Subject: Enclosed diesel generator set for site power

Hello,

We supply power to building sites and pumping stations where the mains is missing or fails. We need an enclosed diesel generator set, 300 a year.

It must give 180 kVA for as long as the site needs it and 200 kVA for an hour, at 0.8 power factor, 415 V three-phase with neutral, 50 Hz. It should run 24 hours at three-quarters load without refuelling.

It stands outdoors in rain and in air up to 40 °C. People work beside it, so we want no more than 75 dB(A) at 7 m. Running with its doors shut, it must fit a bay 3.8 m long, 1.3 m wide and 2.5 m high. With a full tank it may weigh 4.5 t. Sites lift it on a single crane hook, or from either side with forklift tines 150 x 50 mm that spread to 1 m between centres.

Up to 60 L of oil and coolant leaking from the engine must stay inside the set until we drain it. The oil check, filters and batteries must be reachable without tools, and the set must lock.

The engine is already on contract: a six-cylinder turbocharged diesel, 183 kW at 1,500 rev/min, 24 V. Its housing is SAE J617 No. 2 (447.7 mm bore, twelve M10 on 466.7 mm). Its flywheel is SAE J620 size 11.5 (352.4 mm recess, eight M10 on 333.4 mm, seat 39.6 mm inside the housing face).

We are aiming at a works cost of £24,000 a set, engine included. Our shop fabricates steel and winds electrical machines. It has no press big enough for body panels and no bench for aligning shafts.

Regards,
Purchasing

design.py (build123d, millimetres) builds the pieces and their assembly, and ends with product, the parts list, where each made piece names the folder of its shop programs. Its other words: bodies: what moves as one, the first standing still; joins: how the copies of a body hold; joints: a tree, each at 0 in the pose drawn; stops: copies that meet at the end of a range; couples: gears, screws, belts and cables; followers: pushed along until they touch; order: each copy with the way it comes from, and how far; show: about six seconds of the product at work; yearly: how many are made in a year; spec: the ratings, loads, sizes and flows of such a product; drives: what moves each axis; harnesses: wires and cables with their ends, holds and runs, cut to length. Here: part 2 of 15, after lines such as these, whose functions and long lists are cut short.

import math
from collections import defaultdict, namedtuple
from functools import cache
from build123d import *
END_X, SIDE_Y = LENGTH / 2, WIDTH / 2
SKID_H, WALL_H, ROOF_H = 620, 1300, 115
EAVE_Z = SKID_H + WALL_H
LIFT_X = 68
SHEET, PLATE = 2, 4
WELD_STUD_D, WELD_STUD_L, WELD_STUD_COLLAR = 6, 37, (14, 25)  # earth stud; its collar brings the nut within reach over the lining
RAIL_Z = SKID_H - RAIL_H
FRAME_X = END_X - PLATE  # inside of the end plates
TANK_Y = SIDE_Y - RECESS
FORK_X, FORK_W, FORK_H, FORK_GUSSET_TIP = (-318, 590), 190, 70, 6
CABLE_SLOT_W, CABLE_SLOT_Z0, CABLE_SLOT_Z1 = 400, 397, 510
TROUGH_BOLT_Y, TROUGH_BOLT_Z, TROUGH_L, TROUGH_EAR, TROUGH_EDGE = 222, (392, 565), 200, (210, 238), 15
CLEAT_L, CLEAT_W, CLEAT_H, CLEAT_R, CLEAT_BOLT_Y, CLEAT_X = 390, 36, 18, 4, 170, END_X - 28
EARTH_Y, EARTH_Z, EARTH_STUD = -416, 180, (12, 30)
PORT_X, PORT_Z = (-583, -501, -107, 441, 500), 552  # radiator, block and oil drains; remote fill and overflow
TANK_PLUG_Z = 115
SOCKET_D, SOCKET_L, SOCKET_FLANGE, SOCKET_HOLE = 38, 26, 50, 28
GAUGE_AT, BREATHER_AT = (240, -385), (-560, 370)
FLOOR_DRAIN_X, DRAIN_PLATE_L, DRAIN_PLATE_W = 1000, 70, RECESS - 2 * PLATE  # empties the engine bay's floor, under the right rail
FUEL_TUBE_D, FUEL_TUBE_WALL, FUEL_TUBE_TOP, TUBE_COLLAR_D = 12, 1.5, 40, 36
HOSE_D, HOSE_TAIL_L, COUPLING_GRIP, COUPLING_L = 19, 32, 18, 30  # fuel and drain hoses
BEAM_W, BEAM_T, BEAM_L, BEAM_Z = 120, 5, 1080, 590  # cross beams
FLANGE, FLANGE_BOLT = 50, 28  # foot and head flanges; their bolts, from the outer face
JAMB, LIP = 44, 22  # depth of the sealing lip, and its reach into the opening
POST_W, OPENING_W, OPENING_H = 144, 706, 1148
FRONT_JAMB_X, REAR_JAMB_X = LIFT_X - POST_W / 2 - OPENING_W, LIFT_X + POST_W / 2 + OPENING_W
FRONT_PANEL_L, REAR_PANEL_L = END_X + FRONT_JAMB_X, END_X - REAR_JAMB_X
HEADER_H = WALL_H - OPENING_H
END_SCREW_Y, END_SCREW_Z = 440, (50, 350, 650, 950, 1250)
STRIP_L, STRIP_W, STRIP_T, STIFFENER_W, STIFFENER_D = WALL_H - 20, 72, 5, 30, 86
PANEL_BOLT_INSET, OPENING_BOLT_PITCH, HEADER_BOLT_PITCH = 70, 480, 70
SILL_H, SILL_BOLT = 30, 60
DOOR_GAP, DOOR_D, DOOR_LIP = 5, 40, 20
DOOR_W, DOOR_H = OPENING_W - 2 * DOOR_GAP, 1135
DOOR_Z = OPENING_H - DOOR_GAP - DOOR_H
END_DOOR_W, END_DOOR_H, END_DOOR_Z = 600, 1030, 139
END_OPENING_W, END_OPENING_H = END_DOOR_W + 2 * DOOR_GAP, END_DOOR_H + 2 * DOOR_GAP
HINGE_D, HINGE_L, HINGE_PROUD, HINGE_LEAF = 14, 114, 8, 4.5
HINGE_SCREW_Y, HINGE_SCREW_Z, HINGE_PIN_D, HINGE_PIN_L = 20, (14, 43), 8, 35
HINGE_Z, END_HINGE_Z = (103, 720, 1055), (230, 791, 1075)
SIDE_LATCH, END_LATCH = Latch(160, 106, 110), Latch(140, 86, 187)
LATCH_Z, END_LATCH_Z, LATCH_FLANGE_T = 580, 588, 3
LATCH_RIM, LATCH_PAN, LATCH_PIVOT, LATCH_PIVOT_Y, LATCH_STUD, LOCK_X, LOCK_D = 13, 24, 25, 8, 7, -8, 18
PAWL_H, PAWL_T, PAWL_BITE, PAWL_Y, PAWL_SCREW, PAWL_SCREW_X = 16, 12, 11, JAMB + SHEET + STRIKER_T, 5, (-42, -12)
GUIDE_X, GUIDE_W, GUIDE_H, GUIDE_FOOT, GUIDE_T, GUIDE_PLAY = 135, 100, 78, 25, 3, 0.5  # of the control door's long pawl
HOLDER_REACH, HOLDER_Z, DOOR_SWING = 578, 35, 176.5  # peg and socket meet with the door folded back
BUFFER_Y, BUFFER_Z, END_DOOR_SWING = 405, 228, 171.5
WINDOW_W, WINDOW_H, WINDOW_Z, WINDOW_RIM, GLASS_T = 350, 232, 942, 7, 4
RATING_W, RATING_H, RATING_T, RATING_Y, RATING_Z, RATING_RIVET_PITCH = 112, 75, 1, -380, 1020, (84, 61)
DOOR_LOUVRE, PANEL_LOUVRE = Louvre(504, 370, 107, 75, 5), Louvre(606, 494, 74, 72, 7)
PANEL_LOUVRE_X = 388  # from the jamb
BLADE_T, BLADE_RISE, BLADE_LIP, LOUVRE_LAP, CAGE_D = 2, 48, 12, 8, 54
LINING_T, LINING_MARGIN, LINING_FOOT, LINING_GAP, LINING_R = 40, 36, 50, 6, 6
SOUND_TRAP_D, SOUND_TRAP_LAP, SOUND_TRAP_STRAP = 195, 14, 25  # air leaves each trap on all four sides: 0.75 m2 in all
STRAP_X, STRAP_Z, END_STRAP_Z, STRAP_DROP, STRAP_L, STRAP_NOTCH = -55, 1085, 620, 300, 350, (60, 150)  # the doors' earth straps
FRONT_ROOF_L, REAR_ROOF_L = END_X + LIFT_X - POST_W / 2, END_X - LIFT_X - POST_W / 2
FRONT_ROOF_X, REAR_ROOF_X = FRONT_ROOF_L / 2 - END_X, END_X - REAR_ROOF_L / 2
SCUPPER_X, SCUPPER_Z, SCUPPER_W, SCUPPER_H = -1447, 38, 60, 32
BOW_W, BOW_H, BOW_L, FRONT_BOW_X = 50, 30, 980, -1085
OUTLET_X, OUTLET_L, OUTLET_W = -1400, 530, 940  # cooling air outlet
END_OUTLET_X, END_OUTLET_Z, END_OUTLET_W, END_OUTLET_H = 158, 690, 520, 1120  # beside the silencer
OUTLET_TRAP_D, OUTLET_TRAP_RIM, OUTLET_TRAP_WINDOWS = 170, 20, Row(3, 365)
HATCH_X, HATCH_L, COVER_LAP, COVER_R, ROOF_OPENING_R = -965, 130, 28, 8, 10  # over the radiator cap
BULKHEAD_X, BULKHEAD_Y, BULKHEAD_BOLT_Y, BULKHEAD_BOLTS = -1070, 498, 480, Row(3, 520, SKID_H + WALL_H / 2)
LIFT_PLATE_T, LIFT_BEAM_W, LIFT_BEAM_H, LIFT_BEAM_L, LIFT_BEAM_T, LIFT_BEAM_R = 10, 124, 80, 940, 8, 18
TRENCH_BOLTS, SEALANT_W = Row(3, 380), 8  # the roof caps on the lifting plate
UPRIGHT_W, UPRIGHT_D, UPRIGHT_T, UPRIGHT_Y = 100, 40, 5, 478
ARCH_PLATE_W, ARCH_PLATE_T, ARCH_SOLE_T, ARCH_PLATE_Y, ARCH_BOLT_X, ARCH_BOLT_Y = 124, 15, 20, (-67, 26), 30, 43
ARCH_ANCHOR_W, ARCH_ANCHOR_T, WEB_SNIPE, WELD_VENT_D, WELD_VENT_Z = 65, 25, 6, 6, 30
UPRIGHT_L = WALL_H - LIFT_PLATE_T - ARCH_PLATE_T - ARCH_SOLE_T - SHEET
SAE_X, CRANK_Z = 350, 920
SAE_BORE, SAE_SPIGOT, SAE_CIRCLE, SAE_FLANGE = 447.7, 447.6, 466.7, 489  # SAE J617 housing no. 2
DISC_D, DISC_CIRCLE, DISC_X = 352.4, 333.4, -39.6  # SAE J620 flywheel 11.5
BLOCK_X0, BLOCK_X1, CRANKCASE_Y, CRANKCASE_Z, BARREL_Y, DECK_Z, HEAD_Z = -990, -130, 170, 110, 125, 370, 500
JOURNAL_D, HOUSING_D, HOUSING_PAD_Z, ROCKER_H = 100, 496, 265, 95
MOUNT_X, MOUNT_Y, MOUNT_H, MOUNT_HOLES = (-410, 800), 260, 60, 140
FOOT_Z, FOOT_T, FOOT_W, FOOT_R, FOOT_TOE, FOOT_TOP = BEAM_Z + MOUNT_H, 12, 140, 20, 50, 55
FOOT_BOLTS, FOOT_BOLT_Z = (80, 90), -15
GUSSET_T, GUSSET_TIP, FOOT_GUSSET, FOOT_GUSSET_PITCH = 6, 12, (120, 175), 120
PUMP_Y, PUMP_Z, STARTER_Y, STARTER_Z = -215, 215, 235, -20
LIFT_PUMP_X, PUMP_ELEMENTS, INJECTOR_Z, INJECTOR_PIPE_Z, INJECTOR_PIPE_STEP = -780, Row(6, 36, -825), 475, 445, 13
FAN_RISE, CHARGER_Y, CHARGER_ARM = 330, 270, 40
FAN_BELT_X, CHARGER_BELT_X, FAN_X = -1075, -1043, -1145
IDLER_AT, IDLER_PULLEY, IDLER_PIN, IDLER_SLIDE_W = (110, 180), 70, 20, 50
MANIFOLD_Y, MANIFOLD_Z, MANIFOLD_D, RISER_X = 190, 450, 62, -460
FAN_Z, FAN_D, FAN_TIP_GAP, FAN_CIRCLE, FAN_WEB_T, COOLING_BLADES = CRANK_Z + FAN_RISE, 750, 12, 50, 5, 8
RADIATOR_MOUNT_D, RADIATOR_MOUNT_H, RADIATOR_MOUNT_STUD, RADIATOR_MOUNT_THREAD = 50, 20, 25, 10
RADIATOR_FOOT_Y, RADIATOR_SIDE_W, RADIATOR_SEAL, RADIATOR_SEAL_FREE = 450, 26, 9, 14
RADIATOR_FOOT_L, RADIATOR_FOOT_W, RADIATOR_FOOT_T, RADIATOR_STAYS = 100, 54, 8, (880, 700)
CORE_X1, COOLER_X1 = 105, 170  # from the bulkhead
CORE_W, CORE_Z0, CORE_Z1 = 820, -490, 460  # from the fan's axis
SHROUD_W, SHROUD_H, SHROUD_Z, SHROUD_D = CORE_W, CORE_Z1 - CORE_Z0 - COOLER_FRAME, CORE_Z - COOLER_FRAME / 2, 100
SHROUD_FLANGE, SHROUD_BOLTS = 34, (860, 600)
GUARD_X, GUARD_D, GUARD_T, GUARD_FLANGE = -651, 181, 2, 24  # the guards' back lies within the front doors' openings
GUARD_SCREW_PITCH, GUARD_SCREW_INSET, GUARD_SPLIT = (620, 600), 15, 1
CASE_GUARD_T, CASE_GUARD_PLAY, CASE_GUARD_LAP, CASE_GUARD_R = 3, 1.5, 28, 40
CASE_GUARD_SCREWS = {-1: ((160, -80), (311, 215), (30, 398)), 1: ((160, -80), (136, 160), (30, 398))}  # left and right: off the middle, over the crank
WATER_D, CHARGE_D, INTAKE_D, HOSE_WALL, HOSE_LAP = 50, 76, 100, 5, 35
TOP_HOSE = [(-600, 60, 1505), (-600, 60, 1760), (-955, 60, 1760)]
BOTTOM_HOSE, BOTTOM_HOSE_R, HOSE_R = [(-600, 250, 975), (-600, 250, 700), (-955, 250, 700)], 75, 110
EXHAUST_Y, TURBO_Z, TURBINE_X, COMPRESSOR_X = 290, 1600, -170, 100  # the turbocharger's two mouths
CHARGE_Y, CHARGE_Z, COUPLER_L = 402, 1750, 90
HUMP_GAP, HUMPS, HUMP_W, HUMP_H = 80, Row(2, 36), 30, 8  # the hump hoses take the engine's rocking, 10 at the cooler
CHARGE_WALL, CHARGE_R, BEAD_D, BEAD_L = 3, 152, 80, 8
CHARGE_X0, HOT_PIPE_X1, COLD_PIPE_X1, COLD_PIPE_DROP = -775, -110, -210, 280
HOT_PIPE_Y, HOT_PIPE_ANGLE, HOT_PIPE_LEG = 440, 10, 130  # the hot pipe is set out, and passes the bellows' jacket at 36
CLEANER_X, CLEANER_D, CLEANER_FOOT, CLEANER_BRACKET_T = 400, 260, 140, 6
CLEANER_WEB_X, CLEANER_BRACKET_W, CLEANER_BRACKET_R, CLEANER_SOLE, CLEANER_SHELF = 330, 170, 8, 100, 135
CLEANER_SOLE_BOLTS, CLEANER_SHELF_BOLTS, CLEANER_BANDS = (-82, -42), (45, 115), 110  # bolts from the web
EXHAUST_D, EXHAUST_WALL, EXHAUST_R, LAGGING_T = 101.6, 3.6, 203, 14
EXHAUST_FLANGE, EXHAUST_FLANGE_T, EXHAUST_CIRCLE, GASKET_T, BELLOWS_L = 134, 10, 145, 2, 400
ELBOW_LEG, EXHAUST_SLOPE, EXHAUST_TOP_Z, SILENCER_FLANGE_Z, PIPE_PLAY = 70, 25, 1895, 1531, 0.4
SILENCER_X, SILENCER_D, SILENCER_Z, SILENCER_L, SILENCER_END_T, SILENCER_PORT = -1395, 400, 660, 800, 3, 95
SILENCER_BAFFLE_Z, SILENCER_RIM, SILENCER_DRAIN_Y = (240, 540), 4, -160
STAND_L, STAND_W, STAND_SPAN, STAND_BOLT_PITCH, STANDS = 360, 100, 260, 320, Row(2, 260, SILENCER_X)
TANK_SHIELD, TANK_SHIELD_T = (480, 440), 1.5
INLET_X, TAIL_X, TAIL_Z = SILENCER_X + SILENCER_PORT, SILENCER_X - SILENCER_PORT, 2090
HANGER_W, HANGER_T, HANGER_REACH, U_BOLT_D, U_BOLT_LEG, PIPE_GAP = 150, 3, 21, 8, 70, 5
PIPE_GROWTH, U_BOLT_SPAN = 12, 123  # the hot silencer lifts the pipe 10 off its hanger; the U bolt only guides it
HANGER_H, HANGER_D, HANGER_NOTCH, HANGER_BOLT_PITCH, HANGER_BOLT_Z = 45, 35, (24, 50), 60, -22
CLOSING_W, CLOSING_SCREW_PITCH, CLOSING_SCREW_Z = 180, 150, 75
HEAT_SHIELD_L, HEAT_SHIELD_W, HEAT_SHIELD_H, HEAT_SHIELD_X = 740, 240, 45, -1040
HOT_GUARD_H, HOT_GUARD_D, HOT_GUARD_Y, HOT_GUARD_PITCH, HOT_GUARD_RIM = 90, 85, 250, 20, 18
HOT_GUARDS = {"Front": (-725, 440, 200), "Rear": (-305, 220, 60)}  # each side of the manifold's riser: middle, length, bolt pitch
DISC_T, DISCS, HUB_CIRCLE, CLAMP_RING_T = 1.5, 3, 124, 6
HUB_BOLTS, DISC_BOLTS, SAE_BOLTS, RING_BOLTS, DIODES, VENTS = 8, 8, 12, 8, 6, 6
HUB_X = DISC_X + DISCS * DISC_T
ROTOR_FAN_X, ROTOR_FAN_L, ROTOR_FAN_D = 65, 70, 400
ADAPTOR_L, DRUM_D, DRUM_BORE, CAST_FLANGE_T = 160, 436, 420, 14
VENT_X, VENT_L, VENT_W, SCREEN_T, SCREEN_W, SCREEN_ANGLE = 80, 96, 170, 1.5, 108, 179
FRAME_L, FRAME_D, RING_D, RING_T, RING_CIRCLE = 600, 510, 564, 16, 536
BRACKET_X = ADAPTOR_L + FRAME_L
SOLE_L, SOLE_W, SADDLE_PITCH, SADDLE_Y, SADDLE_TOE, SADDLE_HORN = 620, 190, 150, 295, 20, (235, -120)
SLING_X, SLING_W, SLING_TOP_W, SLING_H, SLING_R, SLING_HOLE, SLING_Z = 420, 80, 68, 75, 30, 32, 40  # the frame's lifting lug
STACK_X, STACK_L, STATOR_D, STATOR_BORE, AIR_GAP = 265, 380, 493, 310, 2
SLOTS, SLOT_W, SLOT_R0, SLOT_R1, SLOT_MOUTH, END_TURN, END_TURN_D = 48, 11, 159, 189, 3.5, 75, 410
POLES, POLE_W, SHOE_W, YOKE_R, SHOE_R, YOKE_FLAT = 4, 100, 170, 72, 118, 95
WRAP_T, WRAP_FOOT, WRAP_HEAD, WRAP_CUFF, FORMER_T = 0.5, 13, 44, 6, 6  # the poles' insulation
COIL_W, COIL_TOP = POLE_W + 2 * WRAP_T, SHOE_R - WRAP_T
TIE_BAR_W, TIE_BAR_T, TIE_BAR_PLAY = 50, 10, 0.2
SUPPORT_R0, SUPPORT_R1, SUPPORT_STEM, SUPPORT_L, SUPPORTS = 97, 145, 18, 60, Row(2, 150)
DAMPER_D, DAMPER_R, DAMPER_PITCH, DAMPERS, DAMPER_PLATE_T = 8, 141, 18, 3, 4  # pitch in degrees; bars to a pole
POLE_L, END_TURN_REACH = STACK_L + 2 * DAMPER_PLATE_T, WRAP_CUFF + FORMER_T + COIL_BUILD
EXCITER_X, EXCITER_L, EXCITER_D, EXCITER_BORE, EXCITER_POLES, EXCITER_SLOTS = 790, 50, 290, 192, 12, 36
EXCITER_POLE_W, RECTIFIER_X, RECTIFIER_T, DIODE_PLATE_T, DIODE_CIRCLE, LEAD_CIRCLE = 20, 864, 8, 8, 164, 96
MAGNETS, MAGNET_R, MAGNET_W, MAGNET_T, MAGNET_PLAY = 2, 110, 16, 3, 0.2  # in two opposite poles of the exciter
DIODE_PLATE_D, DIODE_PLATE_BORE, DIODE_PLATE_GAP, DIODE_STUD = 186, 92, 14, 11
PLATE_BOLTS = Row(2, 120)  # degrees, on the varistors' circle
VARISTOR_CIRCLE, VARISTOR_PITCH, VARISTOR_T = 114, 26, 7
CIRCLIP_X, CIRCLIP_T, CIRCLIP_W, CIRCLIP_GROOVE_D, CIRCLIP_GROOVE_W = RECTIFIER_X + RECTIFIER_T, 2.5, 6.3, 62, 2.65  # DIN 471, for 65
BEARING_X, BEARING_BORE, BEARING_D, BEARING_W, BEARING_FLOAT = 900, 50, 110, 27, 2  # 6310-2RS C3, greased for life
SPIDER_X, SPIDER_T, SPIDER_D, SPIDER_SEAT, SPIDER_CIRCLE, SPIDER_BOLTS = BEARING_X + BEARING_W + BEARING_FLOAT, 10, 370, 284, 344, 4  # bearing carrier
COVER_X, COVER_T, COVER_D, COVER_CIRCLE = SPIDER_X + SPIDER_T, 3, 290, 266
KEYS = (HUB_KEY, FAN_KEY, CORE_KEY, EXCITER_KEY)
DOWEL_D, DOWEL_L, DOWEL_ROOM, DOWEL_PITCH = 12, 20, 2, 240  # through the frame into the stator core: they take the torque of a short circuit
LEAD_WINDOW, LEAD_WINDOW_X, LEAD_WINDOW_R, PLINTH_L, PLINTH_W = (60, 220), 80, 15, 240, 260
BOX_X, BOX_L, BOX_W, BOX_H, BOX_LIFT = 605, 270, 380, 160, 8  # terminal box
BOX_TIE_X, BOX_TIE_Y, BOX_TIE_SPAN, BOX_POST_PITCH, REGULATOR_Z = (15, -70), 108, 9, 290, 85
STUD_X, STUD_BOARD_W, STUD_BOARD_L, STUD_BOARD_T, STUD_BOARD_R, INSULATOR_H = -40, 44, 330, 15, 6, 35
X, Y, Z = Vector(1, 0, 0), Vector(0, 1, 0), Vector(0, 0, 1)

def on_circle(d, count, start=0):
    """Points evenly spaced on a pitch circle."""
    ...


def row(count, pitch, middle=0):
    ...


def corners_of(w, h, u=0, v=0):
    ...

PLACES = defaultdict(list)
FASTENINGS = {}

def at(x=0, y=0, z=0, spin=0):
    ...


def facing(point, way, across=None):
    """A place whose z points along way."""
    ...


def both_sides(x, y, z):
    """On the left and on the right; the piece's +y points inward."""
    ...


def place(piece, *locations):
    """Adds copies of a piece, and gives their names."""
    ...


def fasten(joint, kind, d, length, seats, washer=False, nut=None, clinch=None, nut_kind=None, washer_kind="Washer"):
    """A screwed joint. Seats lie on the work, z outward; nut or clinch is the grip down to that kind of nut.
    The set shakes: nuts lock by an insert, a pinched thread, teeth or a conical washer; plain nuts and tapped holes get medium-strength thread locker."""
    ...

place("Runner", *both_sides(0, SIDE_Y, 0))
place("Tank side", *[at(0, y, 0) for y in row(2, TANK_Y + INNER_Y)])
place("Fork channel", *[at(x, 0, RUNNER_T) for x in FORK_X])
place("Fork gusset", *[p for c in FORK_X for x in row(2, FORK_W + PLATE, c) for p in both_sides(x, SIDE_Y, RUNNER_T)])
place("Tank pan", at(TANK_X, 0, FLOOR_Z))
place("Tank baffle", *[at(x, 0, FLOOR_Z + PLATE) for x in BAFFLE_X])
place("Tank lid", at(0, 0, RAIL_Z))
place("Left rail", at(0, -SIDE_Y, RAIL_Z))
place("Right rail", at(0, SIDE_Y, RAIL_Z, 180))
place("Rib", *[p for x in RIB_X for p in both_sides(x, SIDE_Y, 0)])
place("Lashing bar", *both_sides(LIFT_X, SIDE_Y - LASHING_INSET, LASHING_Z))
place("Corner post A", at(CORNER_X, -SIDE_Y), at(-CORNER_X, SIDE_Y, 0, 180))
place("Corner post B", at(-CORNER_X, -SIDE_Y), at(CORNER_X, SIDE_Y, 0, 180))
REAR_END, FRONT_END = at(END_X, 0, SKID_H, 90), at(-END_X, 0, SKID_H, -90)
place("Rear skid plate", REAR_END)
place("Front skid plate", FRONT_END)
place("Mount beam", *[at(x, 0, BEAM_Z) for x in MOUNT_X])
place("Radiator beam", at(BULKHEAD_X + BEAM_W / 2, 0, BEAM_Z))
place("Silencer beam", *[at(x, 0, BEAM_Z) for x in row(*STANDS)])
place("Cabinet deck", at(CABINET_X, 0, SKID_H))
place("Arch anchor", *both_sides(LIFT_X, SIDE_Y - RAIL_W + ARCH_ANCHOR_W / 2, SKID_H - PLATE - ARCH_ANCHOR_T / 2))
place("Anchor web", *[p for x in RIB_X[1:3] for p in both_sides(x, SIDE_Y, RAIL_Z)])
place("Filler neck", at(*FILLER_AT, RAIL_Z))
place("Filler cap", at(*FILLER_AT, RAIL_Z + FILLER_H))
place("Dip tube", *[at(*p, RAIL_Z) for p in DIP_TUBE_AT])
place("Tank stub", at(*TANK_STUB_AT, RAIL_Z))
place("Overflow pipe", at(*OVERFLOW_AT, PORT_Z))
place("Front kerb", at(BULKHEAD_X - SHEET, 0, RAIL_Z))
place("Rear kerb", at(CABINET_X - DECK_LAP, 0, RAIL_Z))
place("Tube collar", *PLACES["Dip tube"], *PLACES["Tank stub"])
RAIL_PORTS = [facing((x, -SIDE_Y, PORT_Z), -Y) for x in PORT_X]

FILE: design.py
TANK_PORTS = [facing((x, s * TANK_Y, TANK_PLUG_Z), Y * s) for x in FORK_X for s in (-1, 1)]
BEHIND_PLATE = Pos(0, 0, -PLATE) * Rot(180, 0, 0)
RAIL_SOCKETS = place("Socket", *[p * BEHIND_PLATE for p in RAIL_PORTS])
TANK_SOCKETS = place("Socket", *[p * BEHIND_PLATE for p in TANK_PORTS])
LID_SOCKETS = place("Socket", at(*GAUGE_AT, RAIL_Z), at(*BREATHER_AT, RAIL_Z))
FLOOR_DRAIN = facing((FLOOR_DRAIN_X, TANK_Y + DRAIN_PLATE_W / 2, RAIL_Z), -Z)
place("Drain plate", FLOOR_DRAIN)
FLOOR_SOCKET = place("Socket", FLOOR_DRAIN * Pos(0, 0, PLATE))
place("Drain plug", *RAIL_PORTS, *TANK_PORTS, FLOOR_DRAIN * Pos(0, 0, PLATE + SOCKET_L))
place("Hose tail", *[p * BEHIND_PLATE * Pos(0, 0, SOCKET_L) for p in RAIL_PORTS[:-1]])
place("Fuel gauge", at(*GAUGE_AT, RAIL_Z + SOCKET_L))
place("Tank breather", at(*BREATHER_AT, RAIL_Z + SOCKET_L))
place("Cable trough", at(FRAME_X, 0, CABLE_SLOT_Z0, 90))
place("Cable cleat", *[at(CLEAT_X, 0, CABLE_SLOT_Z0 + k * CLEAT_H) for k in (0, 1)])
place("Earth stud", facing((FRAME_X, EARTH_Y, EARTH_Z), -X))
fasten("earth stud", None, *EARTH_STUD, PLACES["Earth stud"], nut=PLATE, nut_kind="Nut")
fasten("trough", "Flange bolt", 8, 20, [facing((END_X, y, z), X) for y in row(2, 2 * TROUGH_BOLT_Y) for z in TROUGH_BOLT_Z], nut=PLATE + SHEET)
fasten("cleat", "Flange bolt", 8, 80, [at(CLEAT_X, y, CABLE_SLOT_Z0 + 2 * CLEAT_H) for y in row(2, 2 * CLEAT_BOLT_Y)],
       nut=2 * CLEAT_H + SHEET)  # the bars open for cables of up to 30

# ---- Canopy. A bay's frame lies at the foot of its hinge jamb, +y inward; hand 1 has the door on its -x side.
Bay = namedtuple("Bay", "name frame hand panel_l")
BAYS = [Bay("Left front", at(FRONT_JAMB_X, -SIDE_Y, SKID_H), -1, FRONT_PANEL_L),
        Bay("Right front", at(FRONT_JAMB_X, SIDE_Y, SKID_H, 180), 1, FRONT_PANEL_L),
        Bay("Left rear", at(REAR_JAMB_X, -SIDE_Y, SKID_H), 1, REAR_PANEL_L),
        Bay("Right rear", at(REAR_JAMB_X, SIDE_Y, SKID_H, 180), -1, REAR_PANEL_L)]
FRONT_BAYS, REAR_BAYS = BAYS[:2], BAYS[2:]
END_BAY = Bay("Control", REAR_END * Pos(END_OPENING_W / 2, 0, 0), 1, 0)
MID_DOOR = -OPENING_W / 2
STIFFENER_X = FRONT_JAMB_X - BULKHEAD_X + SHEET  # from the jamb


def in_bays(x, y, z, way=None, bays=BAYS):
    """The same place in each bay; x runs from the jamb into the panel."""
    if way is None:
        return [b.frame * Pos(b.hand * x, y, z) for b in bays]
    return [b.frame * facing((b.hand * x, y, z), Vector(b.hand * way.X, way.Y, way.Z)) for b in bays]


for bay in BAYS:
    place(f"{bay.name} panel", bay.frame)
    place(f"{bay.name} door", *in_bays(MID_DOOR, 0, DOOR_Z, bays=[bay]))
place("Corner strip", *[p for b in BAYS for p in in_bays(b.panel_l - SHEET - STRIP_T / 2, FLANGE, WALL_H / 2, bays=[b])])
place("Wall stiffener", *[p * Rot(0, 90 - 90 * b.hand, 0) for b in FRONT_BAYS for p in in_bays(STIFFENER_X, SHEET, WALL_H / 2, bays=[b])])
place("Centre post", *both_sides(LIFT_X, SIDE_Y, SKID_H))
place("Door header", *in_bays(MID_DOOR, 0, OPENING_H))
place("Door sill", *in_bays(MID_DOOR, JAMB, 0))
place("Door seal", *in_bays(MID_DOOR, JAMB, DOOR_Z + DOOR_H / 2))
place("Front end panel", FRONT_END)
place("Control panel", REAR_END)
END_OPENING = REAR_END * Pos(0, 0, END_DOOR_Z + END_DOOR_H / 2)
for name, turn in (("Control jamb", 0), ("Striker jamb", 180)):
    place(name, END_OPENING * Rot(0, turn, 0) * Pos(END_OPENING_W / 2, 0, 0))
place("Control lintel", *[END_OPENING * Rot(0, a, 0) * Pos(0, 0, END_OPENING_H / 2) for a in (0, 180)])
place("Control door seal", END_OPENING * Pos(0, JAMB, 0))
place("Control door", REAR_END * Pos(0, 0, END_DOOR_Z))
place("Window gasket", REAR_END * Pos(0, 0, WINDOW_Z))
place("Window pane", REAR_END * Pos(0, SHEET / 2, WINDOW_Z))
place("Rating plate", REAR_END * Pos(RATING_Y, 0, RATING_Z))
RATING_RIVETS = corners_of(*RATING_RIVET_PITCH)
place("Rivet", *[REAR_END * facing((RATING_Y + x, -RATING_T, RATING_Z + z), -Y) for x, z in RATING_RIVETS])
for name, louvre, middle in (("Door", DOOR_LOUVRE, MID_DOOR), ("Panel", PANEL_LOUVRE, PANEL_LOUVRE_X)):
    banks = in_bays(middle, SHEET, louvre.z, bays=REAR_BAYS)
    place(f"{name} louvre cage", *banks)
    place(f"{name} sound trap", *banks)
    place(f"{name} trap lining", *[p * Pos(0, SOUND_TRAP_D - BLADE_T - LINING_T / 2, 0) for p in banks])
    place(f"{name} louvre blade", *[p * Pos(0, 0, k * louvre.pitch) for p in banks for k in range(louvre.blades)])
MID_LINING = SHEET + LINING_T / 2
for name, x, bays in (("Front door lining", MID_DOOR, FRONT_BAYS), ("Rear door lining", MID_DOOR, REAR_BAYS),
                      ("Fan bay lining", 0, FRONT_BAYS), ("Outlet lining", STIFFENER_X, FRONT_BAYS), ("Rear panel lining", 0, REAR_BAYS)):
    place(name, *[p * Rot(0, 0, 90 - 90 * b.hand) for b in bays for p in in_bays(x, MID_LINING, 0, bays=[b])])
place("End lining", FRONT_END * Pos(0, MID_LINING, 0))
END_OUTLET = FRONT_END * Pos(END_OUTLET_X, SHEET, END_OUTLET_Z)
place("Outlet stiffener", END_OUTLET)
place("Outlet sound trap", END_OUTLET)
place("Outlet trap lining", END_OUTLET * Pos(0, OUTLET_TRAP_D - SHEET - LINING_T / 2, 0))
place("Header lining", *in_bays(MID_DOOR, MID_LINING, OPENING_H))


def latch_pivot(latch):
    return latch.w / 2 - LATCH_PIVOT


Door = namedtuple("Door", "bay axis swing leaves flaps latch latch_at housing paddle lock bolt pawl")
DOORS = []
for bay, heights, swing, latch, name, width, latch_z in (
        *[(b, HINGE_Z, DOOR_SWING, SIDE_LATCH, "Latch", OPENING_W, LATCH_Z) for b in BAYS],
        (END_BAY, END_HINGE_Z, END_DOOR_SWING, END_LATCH, "Small latch", END_OPENING_W, END_LATCH_Z)):
    pins = [p for z in heights for p in in_bays(-DOOR_GAP / 2, -HINGE_PROUD, z, bays=[bay])]
    hand = "RH" if bay.hand > 0 else "LH"
    latch_at = in_bays(latch.inset - width, 0, latch_z, bays=[bay])[0] * Rot(0, 90 + 90 * bay.hand, 0)
    bolt_at = latch_at * Pos(latch_pivot(latch), 0, 0)
    DOORS.append(Door(bay, pins[0].position, swing, place(f"Hinge leaf {hand}", *pins), place(f"Hinge flap {hand}", *pins), latch, latch_at,
                      *place(f"{name} housing", latch_at), *place(f"{name} paddle", latch_at), *place(f"{name} lock", latch_at * Pos(LOCK_X, 0, 0)),
                      *place(f"{name} bolt", bolt_at), *place(f"{name} pawl", bolt_at * Pos(0, PAWL_Y, 0))))
    place("Striker bar", latch_at * Pos(latch.inset - LIP, JAMB + SHEET, 0))
    fasten(f"{bay.name} pawl", "Screw", PAWL_SCREW, 25, [bolt_at * facing((x, PAWL_Y + PAWL_H, 0), Y) for x in PAWL_SCREW_X])
    fasten(f"{bay.name} leaves", "Bolt", 5, 6,
           [p for z in heights for dz in HINGE_SCREW_Z for p in in_bays(SHEET, HINGE_SCREW_Y, z - dz, X, [bay])])
    fasten(f"{bay.name} flaps", "Bolt", 5, 6,
           [p for z in heights for dz in HINGE_SCREW_Z for p in in_bays(-DOOR_GAP - SHEET, HINGE_SCREW_Y, z + dz, -X, [bay])])
    fasten(f"{bay.name} latch", None, 4, 10,
           [latch_at * facing((x, 0, z), -Y) for x, z in corners_of(latch.w - 2 * LATCH_STUD, latch.h - 2 * LATCH_STUD)], nut=SHEET)
for bay in BAYS:
    for name, reach in (("peg", -HOLDER_REACH), ("socket", HOLDER_REACH)):
        seat = in_bays(reach - DOOR_GAP / 2, 0, HOLDER_Z, -Y, [bay])
        place(f"Holder {name}", *seat)
        fasten(f"{bay.name} {name}", None, 6, 12, seat, nut=SHEET)
place("Pawl guide", DOORS[-1].latch_at * Pos(GUIDE_X, 0, 0))
place("Door buffer", REAR_END * facing((BUFFER_Y, 0, BUFFER_Z), -Y))
fasten("buffer", None, 6, 12, PLACES["Door buffer"], nut=SHEET)
STRAP_STUDS, STRAP_NUTS = {}, {}  # one inside each door's skin, one behind its jamb's lip
for bay, z in (*[(b, STRAP_Z) for b in BAYS], (END_BAY, END_STRAP_Z)):
    seats = in_bays(STRAP_X, SHEET, z, Y, [bay]) + in_bays(-LIP / 2 - 1, JAMB + SHEET, z - STRAP_DROP, Y, [bay])
    STRAP_STUDS[bay.name] = place("Weld stud", *seats)
    STRAP_NUTS[bay.name] = place(f"Lock nut M{WELD_STUD_D}", *[p * Pos(0, 0, WELD_STUD_COLLAR[1]) for p in seats])

place("Front roof", at(FRONT_ROOF_X, 0, EAVE_Z))
place("Rear roof", at(REAR_ROOF_X, 0, EAVE_Z))
place("Roof cap", at(-END_X, 0, EAVE_Z, -90), at(LIFT_X - POST_W / 2, 0, EAVE_Z, 90),
      at(LIFT_X + POST_W / 2, 0, EAVE_Z, -90), at(END_X, 0, EAVE_Z, 90))
TOP_Z = EAVE_Z + ROOF_H
CEILING_Z = TOP_Z - SHEET
FRONT_CEILING_L, REAR_CEILING_L = LIFT_X - POST_W / 2 - FLANGE - FRONT_BOW_X - BOW_W / 2, (REAR_ROOF_L - BOW_W) / 2 - FLANGE
place("Roof bow", at(FRONT_BOW_X, 0, CEILING_Z), at(REAR_ROOF_X, 0, CEILING_Z))
place("Front roof lining", at(FRONT_BOW_X + BOW_W / 2, 0, CEILING_Z))
place("Heat shield", at(HEAT_SHIELD_X, EXHAUST_Y, CEILING_Z))
place("Rear roof lining", *[at(x, 0, CEILING_Z) for x in row(2, REAR_CEILING_L + BOW_W, REAR_ROOF_X)])
place("Outlet grille", at(OUTLET_X, 0, TOP_Z))
place("Radiator hatch", at(HATCH_X, 0, TOP_Z))
place("Roof scupper", at(SCUPPER_X, -SIDE_Y, EAVE_Z + SCUPPER_Z))
ARCH_Z = SKID_H + SHEET + ARCH_SOLE_T
place("Arch upright", *both_sides(LIFT_X, UPRIGHT_Y, ARCH_Z))
place("Arch sole", *both_sides(LIFT_X, UPRIGHT_Y, SKID_H + SHEET))
place("Arch plate", *[p * Rot(0, 0, 180) for p in both_sides(LIFT_X, UPRIGHT_Y, ARCH_Z + UPRIGHT_L)])
place("Lifting plate", at(LIFT_X, 0, EAVE_Z))
place("Trench sealant", *PLACES["Roof cap"][1:3])
place("Lifting beam", at(LIFT_X, 0, EAVE_Z))
place("Lifting eye", at(LIFT_X, 0, EAVE_Z + LIFT_BEAM_H))

PANEL_BOLTS = [(b, x) for b in BAYS for x in row(3, b.panel_l / 2 - PANEL_BOLT_INSET, b.panel_l / 2)]
fasten("wall foot", "Flange bolt", 8, 20, [p for b, x in PANEL_BOLTS for p in in_bays(x, FLANGE_BOLT, SHEET, Z, [b])], nut=SHEET + PLATE)
fasten("sill", "Flange bolt", 8, 20, [p for x in row(2, OPENING_BOLT_PITCH, MID_DOOR) for p in in_bays(x, SILL_BOLT, SHEET, Z)], nut=SHEET + PLATE)
fasten("header", "Flange bolt", 8, 16, [p for z in row(2, HEADER_BOLT_PITCH, OPENING_H + HEADER_H / 2) for x, way in ((-SHEET, -X), (SHEET - OPENING_W, X))
                                        for p in in_bays(x, JAMB / 2, z, way)], nut=2 * SHEET)
fasten("eave", "Flange bolt", 8, 16, [p for b, x in PANEL_BOLTS + [(b, MID_DOOR) for b in BAYS]
                                      for p in in_bays(x, FLANGE_BOLT, WALL_H - SHEET, -Z, [b])], nut=2 * SHEET)
for name, end in (("front end", FRONT_END), ("rear end", REAR_END)):
    fasten(name, "Screw", 6, 12, [end * facing((x, 0, z), -Y) for x in row(2, 2 * END_SCREW_Y) for z in END_SCREW_Z])
fasten("grille", "Screw", 6, 12, [at(x, y, TOP_Z + SHEET) for x in row(2, OUTLET_L + COVER_LAP, OUTLET_X) for y in row(3, OUTLET_W / 2)], clinch=2 * SHEET)
fasten("hatch", "Screw", 6, 12, [at(x, y, TOP_Z + SHEET) for x, y in corners_of(HATCH_L - COVER_LAP, HATCH_L + COVER_LAP, HATCH_X)], clinch=2 * SHEET)
fasten("trench", "Flange bolt", 8, 12, [at(x, y, EAVE_Z + SHEET) for x in row(2, POST_W + 2 * FLANGE_BOLT, LIFT_X) for y in row(*TRENCH_BOLTS)])
fasten("arch foot", "Flange bolt", 16, 55, [facing((x, y, SKID_H - PLATE - ARCH_ANCHOR_T), -Z)  # from below: the rail is open to the engine bay
                                            for x, y in corners_of(2 * ARCH_BOLT_X, 2 * (UPRIGHT_Y + ARCH_BOLT_Y), LIFT_X)])
fasten("arch head", "Bolt", 16, 45, [facing((x, y, ARCH_Z + UPRIGHT_L), -Z) for x, y in corners_of(2 * ARCH_BOLT_X, 2 * (UPRIGHT_Y - ARCH_BOLT_Y), LIFT_X)])
place("Weld nut M16", *[at(s.position.X, s.position.Y, EAVE_Z) for s in FASTENINGS["arch head"].seats])

# ---- Engine, cooling, intake and exhaust
SET = at(SAE_X, 0, CRANK_Z)


def on_shaft(x, turn=0):
    return SET * Pos(x, 0, 0) * Rot(turn, 0, 0)


def bolt_circle(x, circle, count, way, start=None, centre=SET):
    return [centre * facing((x, y, z), way) for y, z in on_circle(circle, count, 180 / count if start is None else start)]


MOUNTS = [at(x, y, BEAM_Z) for x in MOUNT_X for y in row(2, 2 * MOUNT_Y)]
place("Rubber mount", *MOUNTS)
ENGINE_PARTS = ("Engine block", "Cylinder head", "Rocker cover", "Oil pan", "Flywheel housing", "Exhaust manifold", "Turbocharger",
                "Injection pump", "Fuel filters", "Oil filter", "Dipstick", "Starter", "Charging alternator", "Crankshaft")
for name in ENGINE_PARTS:
    place(name, SET)
FAN_AXIS = SET * Pos(0, 0, FAN_RISE)
place("Fan hub", FAN_AXIS)
place("Charger pulley", FAN_AXIS * Pos(0, CHARGER_Y, 0))
place("Idler pulley", SET * Pos(0, *IDLER_AT))
place("Fan belt", on_shaft(FAN_BELT_X))
place("Charger belt", FAN_AXIS * Pos(CHARGER_BELT_X, 0, 0))
place("Cooling fan", FAN_AXIS * Pos(FAN_X, 0, 0))
place("Engine foot", *both_sides(MOUNT_X[0], CRANKCASE_Y, FOOT_Z))
place("Foot gusset", *[p * Pos(x, -FOOT_T, FOOT_T) for p in PLACES["Engine foot"] for x in row(2, FOOT_GUSSET_PITCH)])
RADIATOR = at(BULKHEAD_X, 0, FAN_Z)
for name in ("Radiator", "Charge cooler", "Radiator seal", "Bulkhead"):
    place(name, RADIATOR)
place("Radiator mount", *[at(BULKHEAD_X + BEAM_W / 2, y, BEAM_Z) for y in row(2, 2 * RADIATOR_FOOT_Y)])
place("Fan shroud", RADIATOR * Pos(COOLER_X1, 0, 0))
GUARD = at(GUARD_X, 0, FAN_Z + SHROUD_Z)
for name in ("Fan guard", "Fan guard end"):
    place(name, *[GUARD * Rot(a, 0, 0) for a in (0, 180)])
place("Left belt guard", at(GUARD_X, 0, FAN_Z, -90))
place("Right belt guard", at(GUARD_X, 0, FAN_Z, -90))
place("Left case guard", SET * at(BLOCK_X0, 0, 0, -90))
place("Right case guard", SET * at(BLOCK_X0, 0, 0, -90))
place("Top hose", at(*TOP_HOSE[0]))
place("Bottom hose", at(*BOTTOM_HOSE[0]))
INTAKE_HOSE = [(COMPRESSOR_X - HOSE_LAP, EXHAUST_Y, TURBO_Z), (CLEANER_X, EXHAUST_Y, TURBO_Z), (CLEANER_X, 120, TURBO_Z)]
place("Intake hose", at(*INTAKE_HOSE[0]))
for name, hose in (("Water clamp", TOP_HOSE), ("Water clamp", BOTTOM_HOSE), ("Intake clamp", INTAKE_HOSE)):
    place(name, *[facing(end, (Vector(hose[1]) - Vector(end)).normalized()) * Pos(0, 0, HOSE_LAP / 2) for end in hose[::2]])
COLD_WAY = Vector(0, 1, -1).normalized()
COLD_CORNER = Vector(COLD_PIPE_X1, -CHARGE_Y, CHARGE_Z)
HALF_GAP = COUPLER_L / 2 - HOSE_LAP
COUPLERS = [facing((HOT_PIPE_X1 + HALF_GAP, CHARGE_Y, CHARGE_Z), X, Z), facing(COLD_CORNER + COLD_WAY * (COLD_PIPE_DROP + HALF_GAP), COLD_WAY)]
place("Charge hose", *COUPLERS)
place("Hump hose", *[facing((CHARGE_X0 - HUMP_GAP / 2, y, CHARGE_Z), X, Z) for y in (HOT_PIPE_Y, -CHARGE_Y)])
for name, gap in (("Charge hose", 2 * HALF_GAP), ("Hump hose", HUMP_GAP)):
    place("Charge clamp", *[p * Pos(0, 0, z) for p in PLACES[name] for z in row(2, gap + HOSE_LAP)])
place("Hot charge pipe", at(CHARGE_X0, HOT_PIPE_Y, CHARGE_Z))
place("Cold charge pipe", at(*COLD_CORNER))
HOT_END = Vector(HOT_PIPE_X1 - CHARGE_X0, CHARGE_Y - HOT_PIPE_Y, 0)
HOT_RUN = [X * BEAD_L, X * (HOT_END.X - HOT_PIPE_LEG + HOT_END.Y / math.tan(math.radians(HOT_PIPE_ANGLE))), HOT_END - X * HOT_PIPE_LEG, HOT_END - X * BEAD_L]
COLD_RUN = [X * (CHARGE_X0 - COLD_PIPE_X1 + BEAD_L), Vector(), COLD_WAY * (COLD_PIPE_DROP - BEAD_L)]
place("Hose bead", *[PLACES[pipe][0] * facing(end, (end - inner).normalized()) for pipe, run in (("Hot charge pipe", HOT_RUN), ("Cold charge pipe", COLD_RUN))
                     for end, inner in (run[:2], run[:-3:-1])])
CLEANER_BASE_Z = CRANK_Z + HOUSING_PAD_Z
CLEANER_RISE = TURBO_Z - CLEANER_FOOT - CLEANER_BASE_Z - CLEANER_BRACKET_T
CLEANER_BASE = at(CLEANER_WEB_X, 0, CLEANER_BASE_Z)
place("Cleaner bracket", CLEANER_BASE)
place("Cleaner gusset", CLEANER_BASE * at(-CLEANER_BRACKET_T, 0, CLEANER_BRACKET_T, -90), CLEANER_BASE * facing((0, 0, CLEANER_RISE), -Z, -Y))
place("Air cleaner", at(CLEANER_X, 0, TURBO_Z))
TURBINE = facing((TURBINE_X, EXHAUST_Y, TURBO_Z), -X)
SILENCER_INLET = at(INLET_X, EXHAUST_Y, SILENCER_FLANGE_Z)
UPHILL, UNDER_PIPE = (way.rotate(Axis.Y, EXHAUST_SLOPE) for way in (-X, -Z))
EXHAUST_KNEE = TURBINE.position - X * (2 * GASKET_T + ELBOW_LEG)
BELLOWS_START = EXHAUST_KNEE + UPHILL * ELBOW_LEG
PIPE_START = BELLOWS_START + UPHILL * BELLOWS_L
place("Exhaust gasket", TURBINE, SILENCER_INLET)
place("Turbine jacket", at(TURBINE_X, EXHAUST_Y, TURBO_Z))
for end, (x, *_) in HOT_GUARDS.items():
    place(f"{end} manifold guard", SET * Pos(x, HOT_GUARD_Y, MANIFOLD_Z))
place("Exhaust elbow", facing(EXHAUST_KNEE + X * ELBOW_LEG, -X, -Z), facing(BELLOWS_START, -UPHILL, UNDER_PIPE))
place("Exhaust bellows", facing(BELLOWS_START, UPHILL))
place("Exhaust flange", TURBINE * Pos(0, 0, GASKET_T), SILENCER_INLET * Pos(0, 0, GASKET_T), SILENCER_INLET * Pos(0, 0, -EXHAUST_FLANGE_T))
place("Exhaust pipe", at(*PIPE_START))
place("Exhaust lagging", at(*PIPE_START))
place("Bellows jacket", at(*EXHAUST_KNEE))
SILENCER = at(SILENCER_X, EXHAUST_Y, SILENCER_Z)
place("Silencer shell", SILENCER)
place("Silencer lagging", SILENCER)
place("Silencer floor", SILENCER * Pos(0, 0, -SILENCER_END_T))
place("Silencer top", SILENCER * Pos(0, 0, SILENCER_L))
place("Silencer baffle", *[SILENCER * Pos(0, 0, z) for z in SILENCER_BAFFLE_Z])
place("Silencer inlet", SILENCER_INLET * Pos(0, 0, -GASKET_T))
place("Tail pipe", at(TAIL_X, EXHAUST_Y, TAIL_Z))
place("Tank heat shield", at(SILENCER_X, EXHAUST_Y, BEAM_Z))
place("Silencer stand", *[at(x, EXHAUST_Y, BEAM_Z + TANK_SHIELD_T) for x in row(*STANDS)])
place("Silencer socket", SILENCER * facing((0, SILENCER_DRAIN_Y, -SILENCER_END_T), -Z))
place("Silencer plug", PLACES["Silencer socket"][0] * Pos(0, 0, SOCKET_L))
place("Rain cap collar", at(TAIL_X, EXHAUST_Y, TAIL_Z))
place("Rain cap flap", at(TAIL_X, EXHAUST_Y, TAIL_Z))
PIPE_CROSSING = at(BULKHEAD_X, EXHAUST_Y, EXHAUST_TOP_Z)
U_BOLT = PIPE_CROSSING * Pos(-SHEET - HANGER_REACH, 0, 0)
place("Pipe hanger", PIPE_CROSSING * Pos(-SHEET, 0, -EXHAUST_D / 2))
place("Pipe U bolt", U_BOLT)
place("Closing plate", PIPE_CROSSING)

# Each hose runs between two standpipes of 12: the copy that has one, and its tip.
TAIL_TIPS = [(f"Hose tail-{k}", p * Pos(0, 0, HOSE_TAIL_L)) for k, p in enumerate(PLACES["Hose tail"], 1)]
TANK_TIPS = [(f"{name}-{k}", p * Pos(0, 0, FUEL_TUBE_TOP)) for name in ("Dip tube", "Tank stub") for k, p in enumerate(PLACES[name], 1)]
PUMP_SUPPLY, PUMP_RETURN = facing((LIFT_PUMP_X, PUMP_Y - 72, PUMP_Z - 75), -Z), facing((-640, PUMP_Y, PUMP_Z - 105), -Z)
BLOCK_DRAIN, SUMP_DRAIN = facing((-900, -CRANKCASE_Y - 35, 20), -Y), facing((PORT_X[2] - SAE_X + 50, -175, -345), -Y)
RADIATOR_DRAIN = facing((CORE_X1 + 35, -250, CORE_Z0 - 95), X)
HOSE_ENDS = {"Fuel supply": (TANK_TIPS[0], ("Injection pump-1", SET * PUMP_SUPPLY)),
             "Fuel return": (TANK_TIPS[1], ("Injection pump-1", SET * PUMP_RETURN)),
             "Radiator drain": (TAIL_TIPS[0], ("Radiator-1", RADIATOR * RADIATOR_DRAIN)),
             "Block drain": (TAIL_TIPS[1], ("Engine block-1", SET * BLOCK_DRAIN)),
             "Sump drain": (TAIL_TIPS[2], ("Oil pan-1", SET * SUMP_DRAIN)),
             "Remote fill": (TAIL_TIPS[3], TANK_TIPS[2])}
COUPLINGS = {name: place("Hose coupling", *[tip for _, tip in ends]) for name, ends in HOSE_ENDS.items()}

fasten("mount base", "Flange bolt", 12, 25, [p * Pos(0, y, PLATE) for p in MOUNTS for y in row(2, MOUNT_HOLES)])
fasten("radiator mount", None, 10, RADIATOR_MOUNT_STUD, PLACES["Radiator mount"], nut=BEAM_T, nut_kind="Weld nut")
fasten("radiator foot", "Flange bolt", 10, 16, [p * Pos(0, 0, RADIATOR_MOUNT_H + RADIATOR_FOOT_T) for p in PLACES["Radiator mount"]])
fasten("silencer foot", "Flange bolt", 12, 25, [p * Pos(0, y, PLATE) for p in PLACES["Silencer stand"] for y in row(2, STAND_BOLT_PITCH)])
place("Weld nut M12", *[facing((s.position.X, s.position.Y, BEAM_Z - BEAM_T), -Z)
                        for joint in ("mount base", "silencer foot") for s in FASTENINGS[joint].seats])
fasten("mount top", "Flange bolt", 16, 35, [p * Pos(0, 0, MOUNT_H + FOOT_T) for p in MOUNTS])
fasten("engine foot", "Flange bolt", 12, 30, [p * facing((x, -FOOT_T, z), -Y) for p in PLACES["Engine foot"]
                                              for x, z in corners_of(*FOOT_BOLTS, 0, CRANK_Z - FOOT_Z + FOOT_BOLT_Z)])
fasten("fan", "Flange bolt", 10, 25, bolt_circle(FAN_X - FAN_WEB_T, FAN_CIRCLE, 4, -X, centre=FAN_AXIS))
fasten("shroud", "Flange bolt", 8, 20, [RADIATOR * facing((COOLER_X1 + SHEET, y, z), X) for y, z in corners_of(*SHROUD_BOLTS)])
GUARD_RIM = [*[(Vector(0, s * (SHROUD_W / 2 + GUARD_T), z), Y * s) for s in (1, -1) for z in row(2, GUARD_SCREW_PITCH[1])],
             *[(Vector(0, y, s * (SHROUD_H / 2 + GUARD_T)), Z * s) for s in (1, -1) for y in row(2, GUARD_SCREW_PITCH[0])]]  # places, and the way out
fasten("fan guard", "Screw", 6, 12, [GUARD * facing(p + X * (GUARD_SCREW_INSET - GUARD_D), out) for p, out in GUARD_RIM], clinch=GUARD_T + SHEET)
fasten("belt guard", "Screw", 6, 12, [GUARD * facing(p + X * GUARD_T - out * GUARD_SCREW_INSET, X) for p, out in GUARD_RIM], clinch=2 * GUARD_T)
CASE_GUARD_SEATS = [SET * facing((BLOCK_X0 - CASE_GUARD_T, side * y, z), -X) for side, spots in CASE_GUARD_SCREWS.items() for y, z in spots]
fasten("case guard", "Bolt", 6, 16, [seat for seat in CASE_GUARD_SEATS if seat.position.Z < CRANK_Z + DECK_Z])
fasten("case guard head", "Bolt", 6, 16, [seat for seat in CASE_GUARD_SEATS if seat.position.Z > CRANK_Z + DECK_Z])
HOT_GUARD_BOLT_X = [x for middle, _, pitch in HOT_GUARDS.values() for x in row(2, pitch, middle)]
fasten("manifold guard", "Flange bolt", 8, 12, [SET * facing((x, HOT_GUARD_Y, MANIFOLD_Z), Y) for x in HOT_GUARD_BOLT_X])

fasten("hanger", "Exhaust bolt", 8, 16, [PLACES["Pipe hanger"][0] * facing((-HANGER_T, y, HANGER_BOLT_Z), -X) for y in row(2, HANGER_BOLT_PITCH)], nut=HANGER_T + SHEET)
fasten("u bolt", None, U_BOLT_D, U_BOLT_LEG - EXHAUST_D / 2, [U_BOLT * Pos(0, y, -EXHAUST_D / 2) for y in row(2, U_BOLT_SPAN)], nut=HANGER_T, nut_kind="Exhaust nut")
U_BOLT_NUTS = place(f"Exhaust nut M{U_BOLT_D}", *FASTENINGS["u bolt"].seats)
fasten("closing plate", "Screw", 6, 12, [PIPE_CROSSING * facing((SHEET, y, CLOSING_SCREW_Z), X) for y in row(2, CLOSING_SCREW_PITCH)], clinch=2 * SHEET)
fasten("radiator stay", "Flange bolt", 8, 20, [RADIATOR * facing((-SHEET, y, z), -X) for y, z in corners_of(*RADIATOR_STAYS)])
fasten("bulkhead", "Bolt", 8, 16, [facing((BULKHEAD_X - 2 * SHEET, y, z), -X) for y in row(2, 2 * BULKHEAD_BOLT_Y)
                                   for z in row(*BULKHEAD_BOLTS)], nut=2 * SHEET)
fasten("cleaner bracket", "Flange bolt", 10, 20, [CLEANER_BASE * Pos(x, y, CLEANER_BRACKET_T) for x in CLEANER_SOLE_BOLTS for y in row(2, CLEANER_BANDS)])
fasten("cleaner", "Flange bolt", 8, 20, [CLEANER_BASE * facing((x, y, CLEANER_RISE), -Z) for x in CLEANER_SHELF_BOLTS for y in row(2, CLEANER_BANDS)])
for name, face in (("turbine", TURBINE), ("silencer inlet", SILENCER_INLET)):
    fasten(name, "Exhaust bolt", 10, 35, [face * Pos(x, y, GASKET_T + EXHAUST_FLANGE_T) for x, y in on_circle(EXHAUST_CIRCLE, 4, 45)],
           nut=GASKET_T + 2 * EXHAUST_FLANGE_T)

# ---- Alternator
place("Drive disc", *[on_shaft(DISC_X + k * DISC_T) for k in range(DISCS)])
for name, key in zip(("Shaft key", "Shaft key", "Core key", "Exciter key"), KEYS):
    place(name, on_shaft(key.x) * Pos(0, 0, key.seat / 2 - key.deep))
for name, x in (("Disc clamp ring", DISC_X - CLAMP_RING_T), ("Drive hub", HUB_X), ("Rotor shaft", 0), ("Rotor fan", ROTOR_FAN_X),
                ("Rotor core", STACK_X), ("Exciter armature core", EXCITER_X), ("Exciter armature winding", EXCITER_X),
                ("Rectifier carrier", RECTIFIER_X), ("Adaptor", 0),
                ("Stator frame", ADAPTOR_L + RING_T), ("Stator core", STACK_X), ("Stator winding", STACK_X),
                ("End bracket", BRACKET_X), ("Exciter field core", EXCITER_X), ("Bearing carrier", SPIDER_X), ("Bearing cover", COVER_X)):
    place(name, on_shaft(x))
place("Frame ring", on_shaft(ADAPTOR_L), on_shaft(BRACKET_X) * Rot(0, 0, 180))
MID_STACK = STACK_X + STACK_L / 2
for name in ("Slot liner", "Slot wedge"):
    place(name, *[on_shaft(MID_STACK, 360 * k / SLOTS) * Pos(0, 0, SLOT_R0) for k in range(SLOTS)])
DAMPER_HOLES = [p for start in row(DAMPERS, DAMPER_PITCH) for p in on_circle(2 * DAMPER_R, POLES, start)]
place("Damper bar", *[on_shaft(MID_STACK) * Pos(0, y, z) for y, z in DAMPER_HOLES])
place("Core dowel", *[on_shaft(x) * facing(way * (FRAME_D / 2 - DOWEL_L), way) for x in row(2, DOWEL_PITCH, MID_STACK) for way in (-Y, Y)])
place("Damper plate", *[on_shaft(MID_STACK) * Rot(0, 0, a) * Pos(STACK_L / 2, 0, 0) for a in (0, 180)])
BETWEEN_POLES = [on_shaft(MID_STACK + x, 360 * (k + 0.5) / POLES) for k in range(POLES) for x in row(*SUPPORTS)]
place("Coil support", *[p * Pos(0, 0, SUPPORT_R1) for p in BETWEEN_POLES])
place("Support spacer", *[p * Pos(0, 0, YOKE_FLAT) for p in BETWEEN_POLES])
fasten("coil supports", "Button screw", 8, 70, PLACES["Coil support"])  # 15 N m, with high-strength thread locker, before the rotor is impregnated
for name, x in (("Bearing inner ring", BEARING_X), ("Bearing outer ring", BEARING_X), ("Bearing O ring", BEARING_X + BEARING_W / 2)):
    place(name, SET * facing((x, 0, 0), X))
place("Field coil", *[on_shaft(MID_STACK, 360 * k / POLES) for k in range(POLES)])
POLE_SIDES = [p * Rot(0, 0, a) for p in PLACES["Field coil"] for a in (0, 180)]
place("Pole wrap", *[p * Pos(0, POLE_W / 2, 0) for p in POLE_SIDES])
place("Pole end former", *[p * Pos(POLE_L / 2, 0, COIL_TOP + FORMER_T) * Rot(180, 0, 0) for p in POLE_SIDES])
place("End turn bar", *[p * Pos(0, 0, COIL_TOP + FORMER_T + TIE_BAR_T / 2) for p in PLACES["Field coil"]])
place("Exciter field coil", *[on_shaft(EXCITER_X + EXCITER_L / 2, 360 * k / EXCITER_POLES) for k in range(EXCITER_POLES)])
place("Exciter magnet", *[on_shaft(EXCITER_X, 360 * k / MAGNETS) * Pos(0, MAGNET_R, 0) for k in range(MAGNETS)])
place("Rectifier circlip", on_shaft(CIRCLIP_X))
place("Diode plate", *[on_shaft(RECTIFIER_X + RECTIFIER_T, a) for a in (0, 180)])
place("Rotating diode", *bolt_circle(RECTIFIER_X + RECTIFIER_T + DIODE_PLATE_T, DIODE_CIRCLE, DIODES, X))
place("Varistor", *bolt_circle(RECTIFIER_X + RECTIFIER_T + DIODE_PLATE_T, VARISTOR_CIRCLE, 2, X, 0))
place("Air screen", *[on_shaft(x + VENT_X, a) for x in (0, BRACKET_X) for a in (0, 180)])
place("Alternator foot", at(MOUNT_X[1], 0, FOOT_Z))
place("Foot saddle", *[at(x, 0, CRANK_Z, spin) for x in row(2, SADDLE_PITCH, MOUNT_X[1]) for spin in (0, 180)])
place("Box saddle", *[on_shaft(x) for x in row(2, PLINTH_L, BOX_X)])
place("Box skirt", *[on_shaft(BOX_X) * p for p in both_sides(0, PLINTH_W / 2 - PLATE, FRAME_D / 2 + BOX_LIFT)])
place("Alternator lug", on_shaft(SLING_X) * Pos(0, 0, FRAME_D / 2))
BOX = on_shaft(BOX_X) * Pos(0, 0, FRAME_D / 2 + BOX_LIFT)
place("Terminal box", BOX)
place("Terminal box lid", BOX * Pos(0, 0, BOX_H))
STUD_BOARD = BOX * Pos(STUD_X, 0, SHEET + INSULATOR_H)
BOX_POSTS = [BOX * Pos(STUD_X, y, SHEET) for y in row(2, BOX_POST_PITCH)]
BOX_INSULATORS = place("Insulator", *BOX_POSTS)
place("Stud board", STUD_BOARD)
fasten("hub", "Bolt", 16, 40, bolt_circle(DISC_X - CLAMP_RING_T, HUB_CIRCLE, HUB_BOLTS, -X))
fasten("discs", "Bolt", 10, 25, bolt_circle(HUB_X, DISC_CIRCLE, DISC_BOLTS, X))
fasten("housing", "Flange bolt", 10, 30, bolt_circle(CAST_FLANGE_T, SAE_CIRCLE, SAE_BOLTS, X))
fasten("adaptor", "Flange bolt", 10, 30, bolt_circle(ADAPTOR_L - CAST_FLANGE_T, RING_CIRCLE, RING_BOLTS, -X))
fasten("end bracket", "Flange bolt", 10, 30, bolt_circle(BRACKET_X + CAST_FLANGE_T, RING_CIRCLE, RING_BOLTS, X))
fasten("bearing carrier", "Flange bolt", 8, 20, bolt_circle(COVER_X, SPIDER_CIRCLE, SPIDER_BOLTS, X))
fasten("bearing cover", "Screw", 6, 12, bolt_circle(COVER_X + COVER_T, COVER_CIRCLE, 4, X))
fasten("diodes", None, 6, DIODE_STUD, PLACES["Rotating diode"])
fasten("diode plates", "Bolt", 6, 16, [p * Rot(a, 0, 0) * facing((-RECTIFIER_T, 0, VARISTOR_CIRCLE / 2), -X) for p in PLACES["Diode plate"] for a in row(*PLATE_BOLTS)])
fasten("varistors", "Screw", 4, 12, [p * Pos(0, y, VARISTOR_T) for p in PLACES["Varistor"] for y in row(2, VARISTOR_PITCH)])
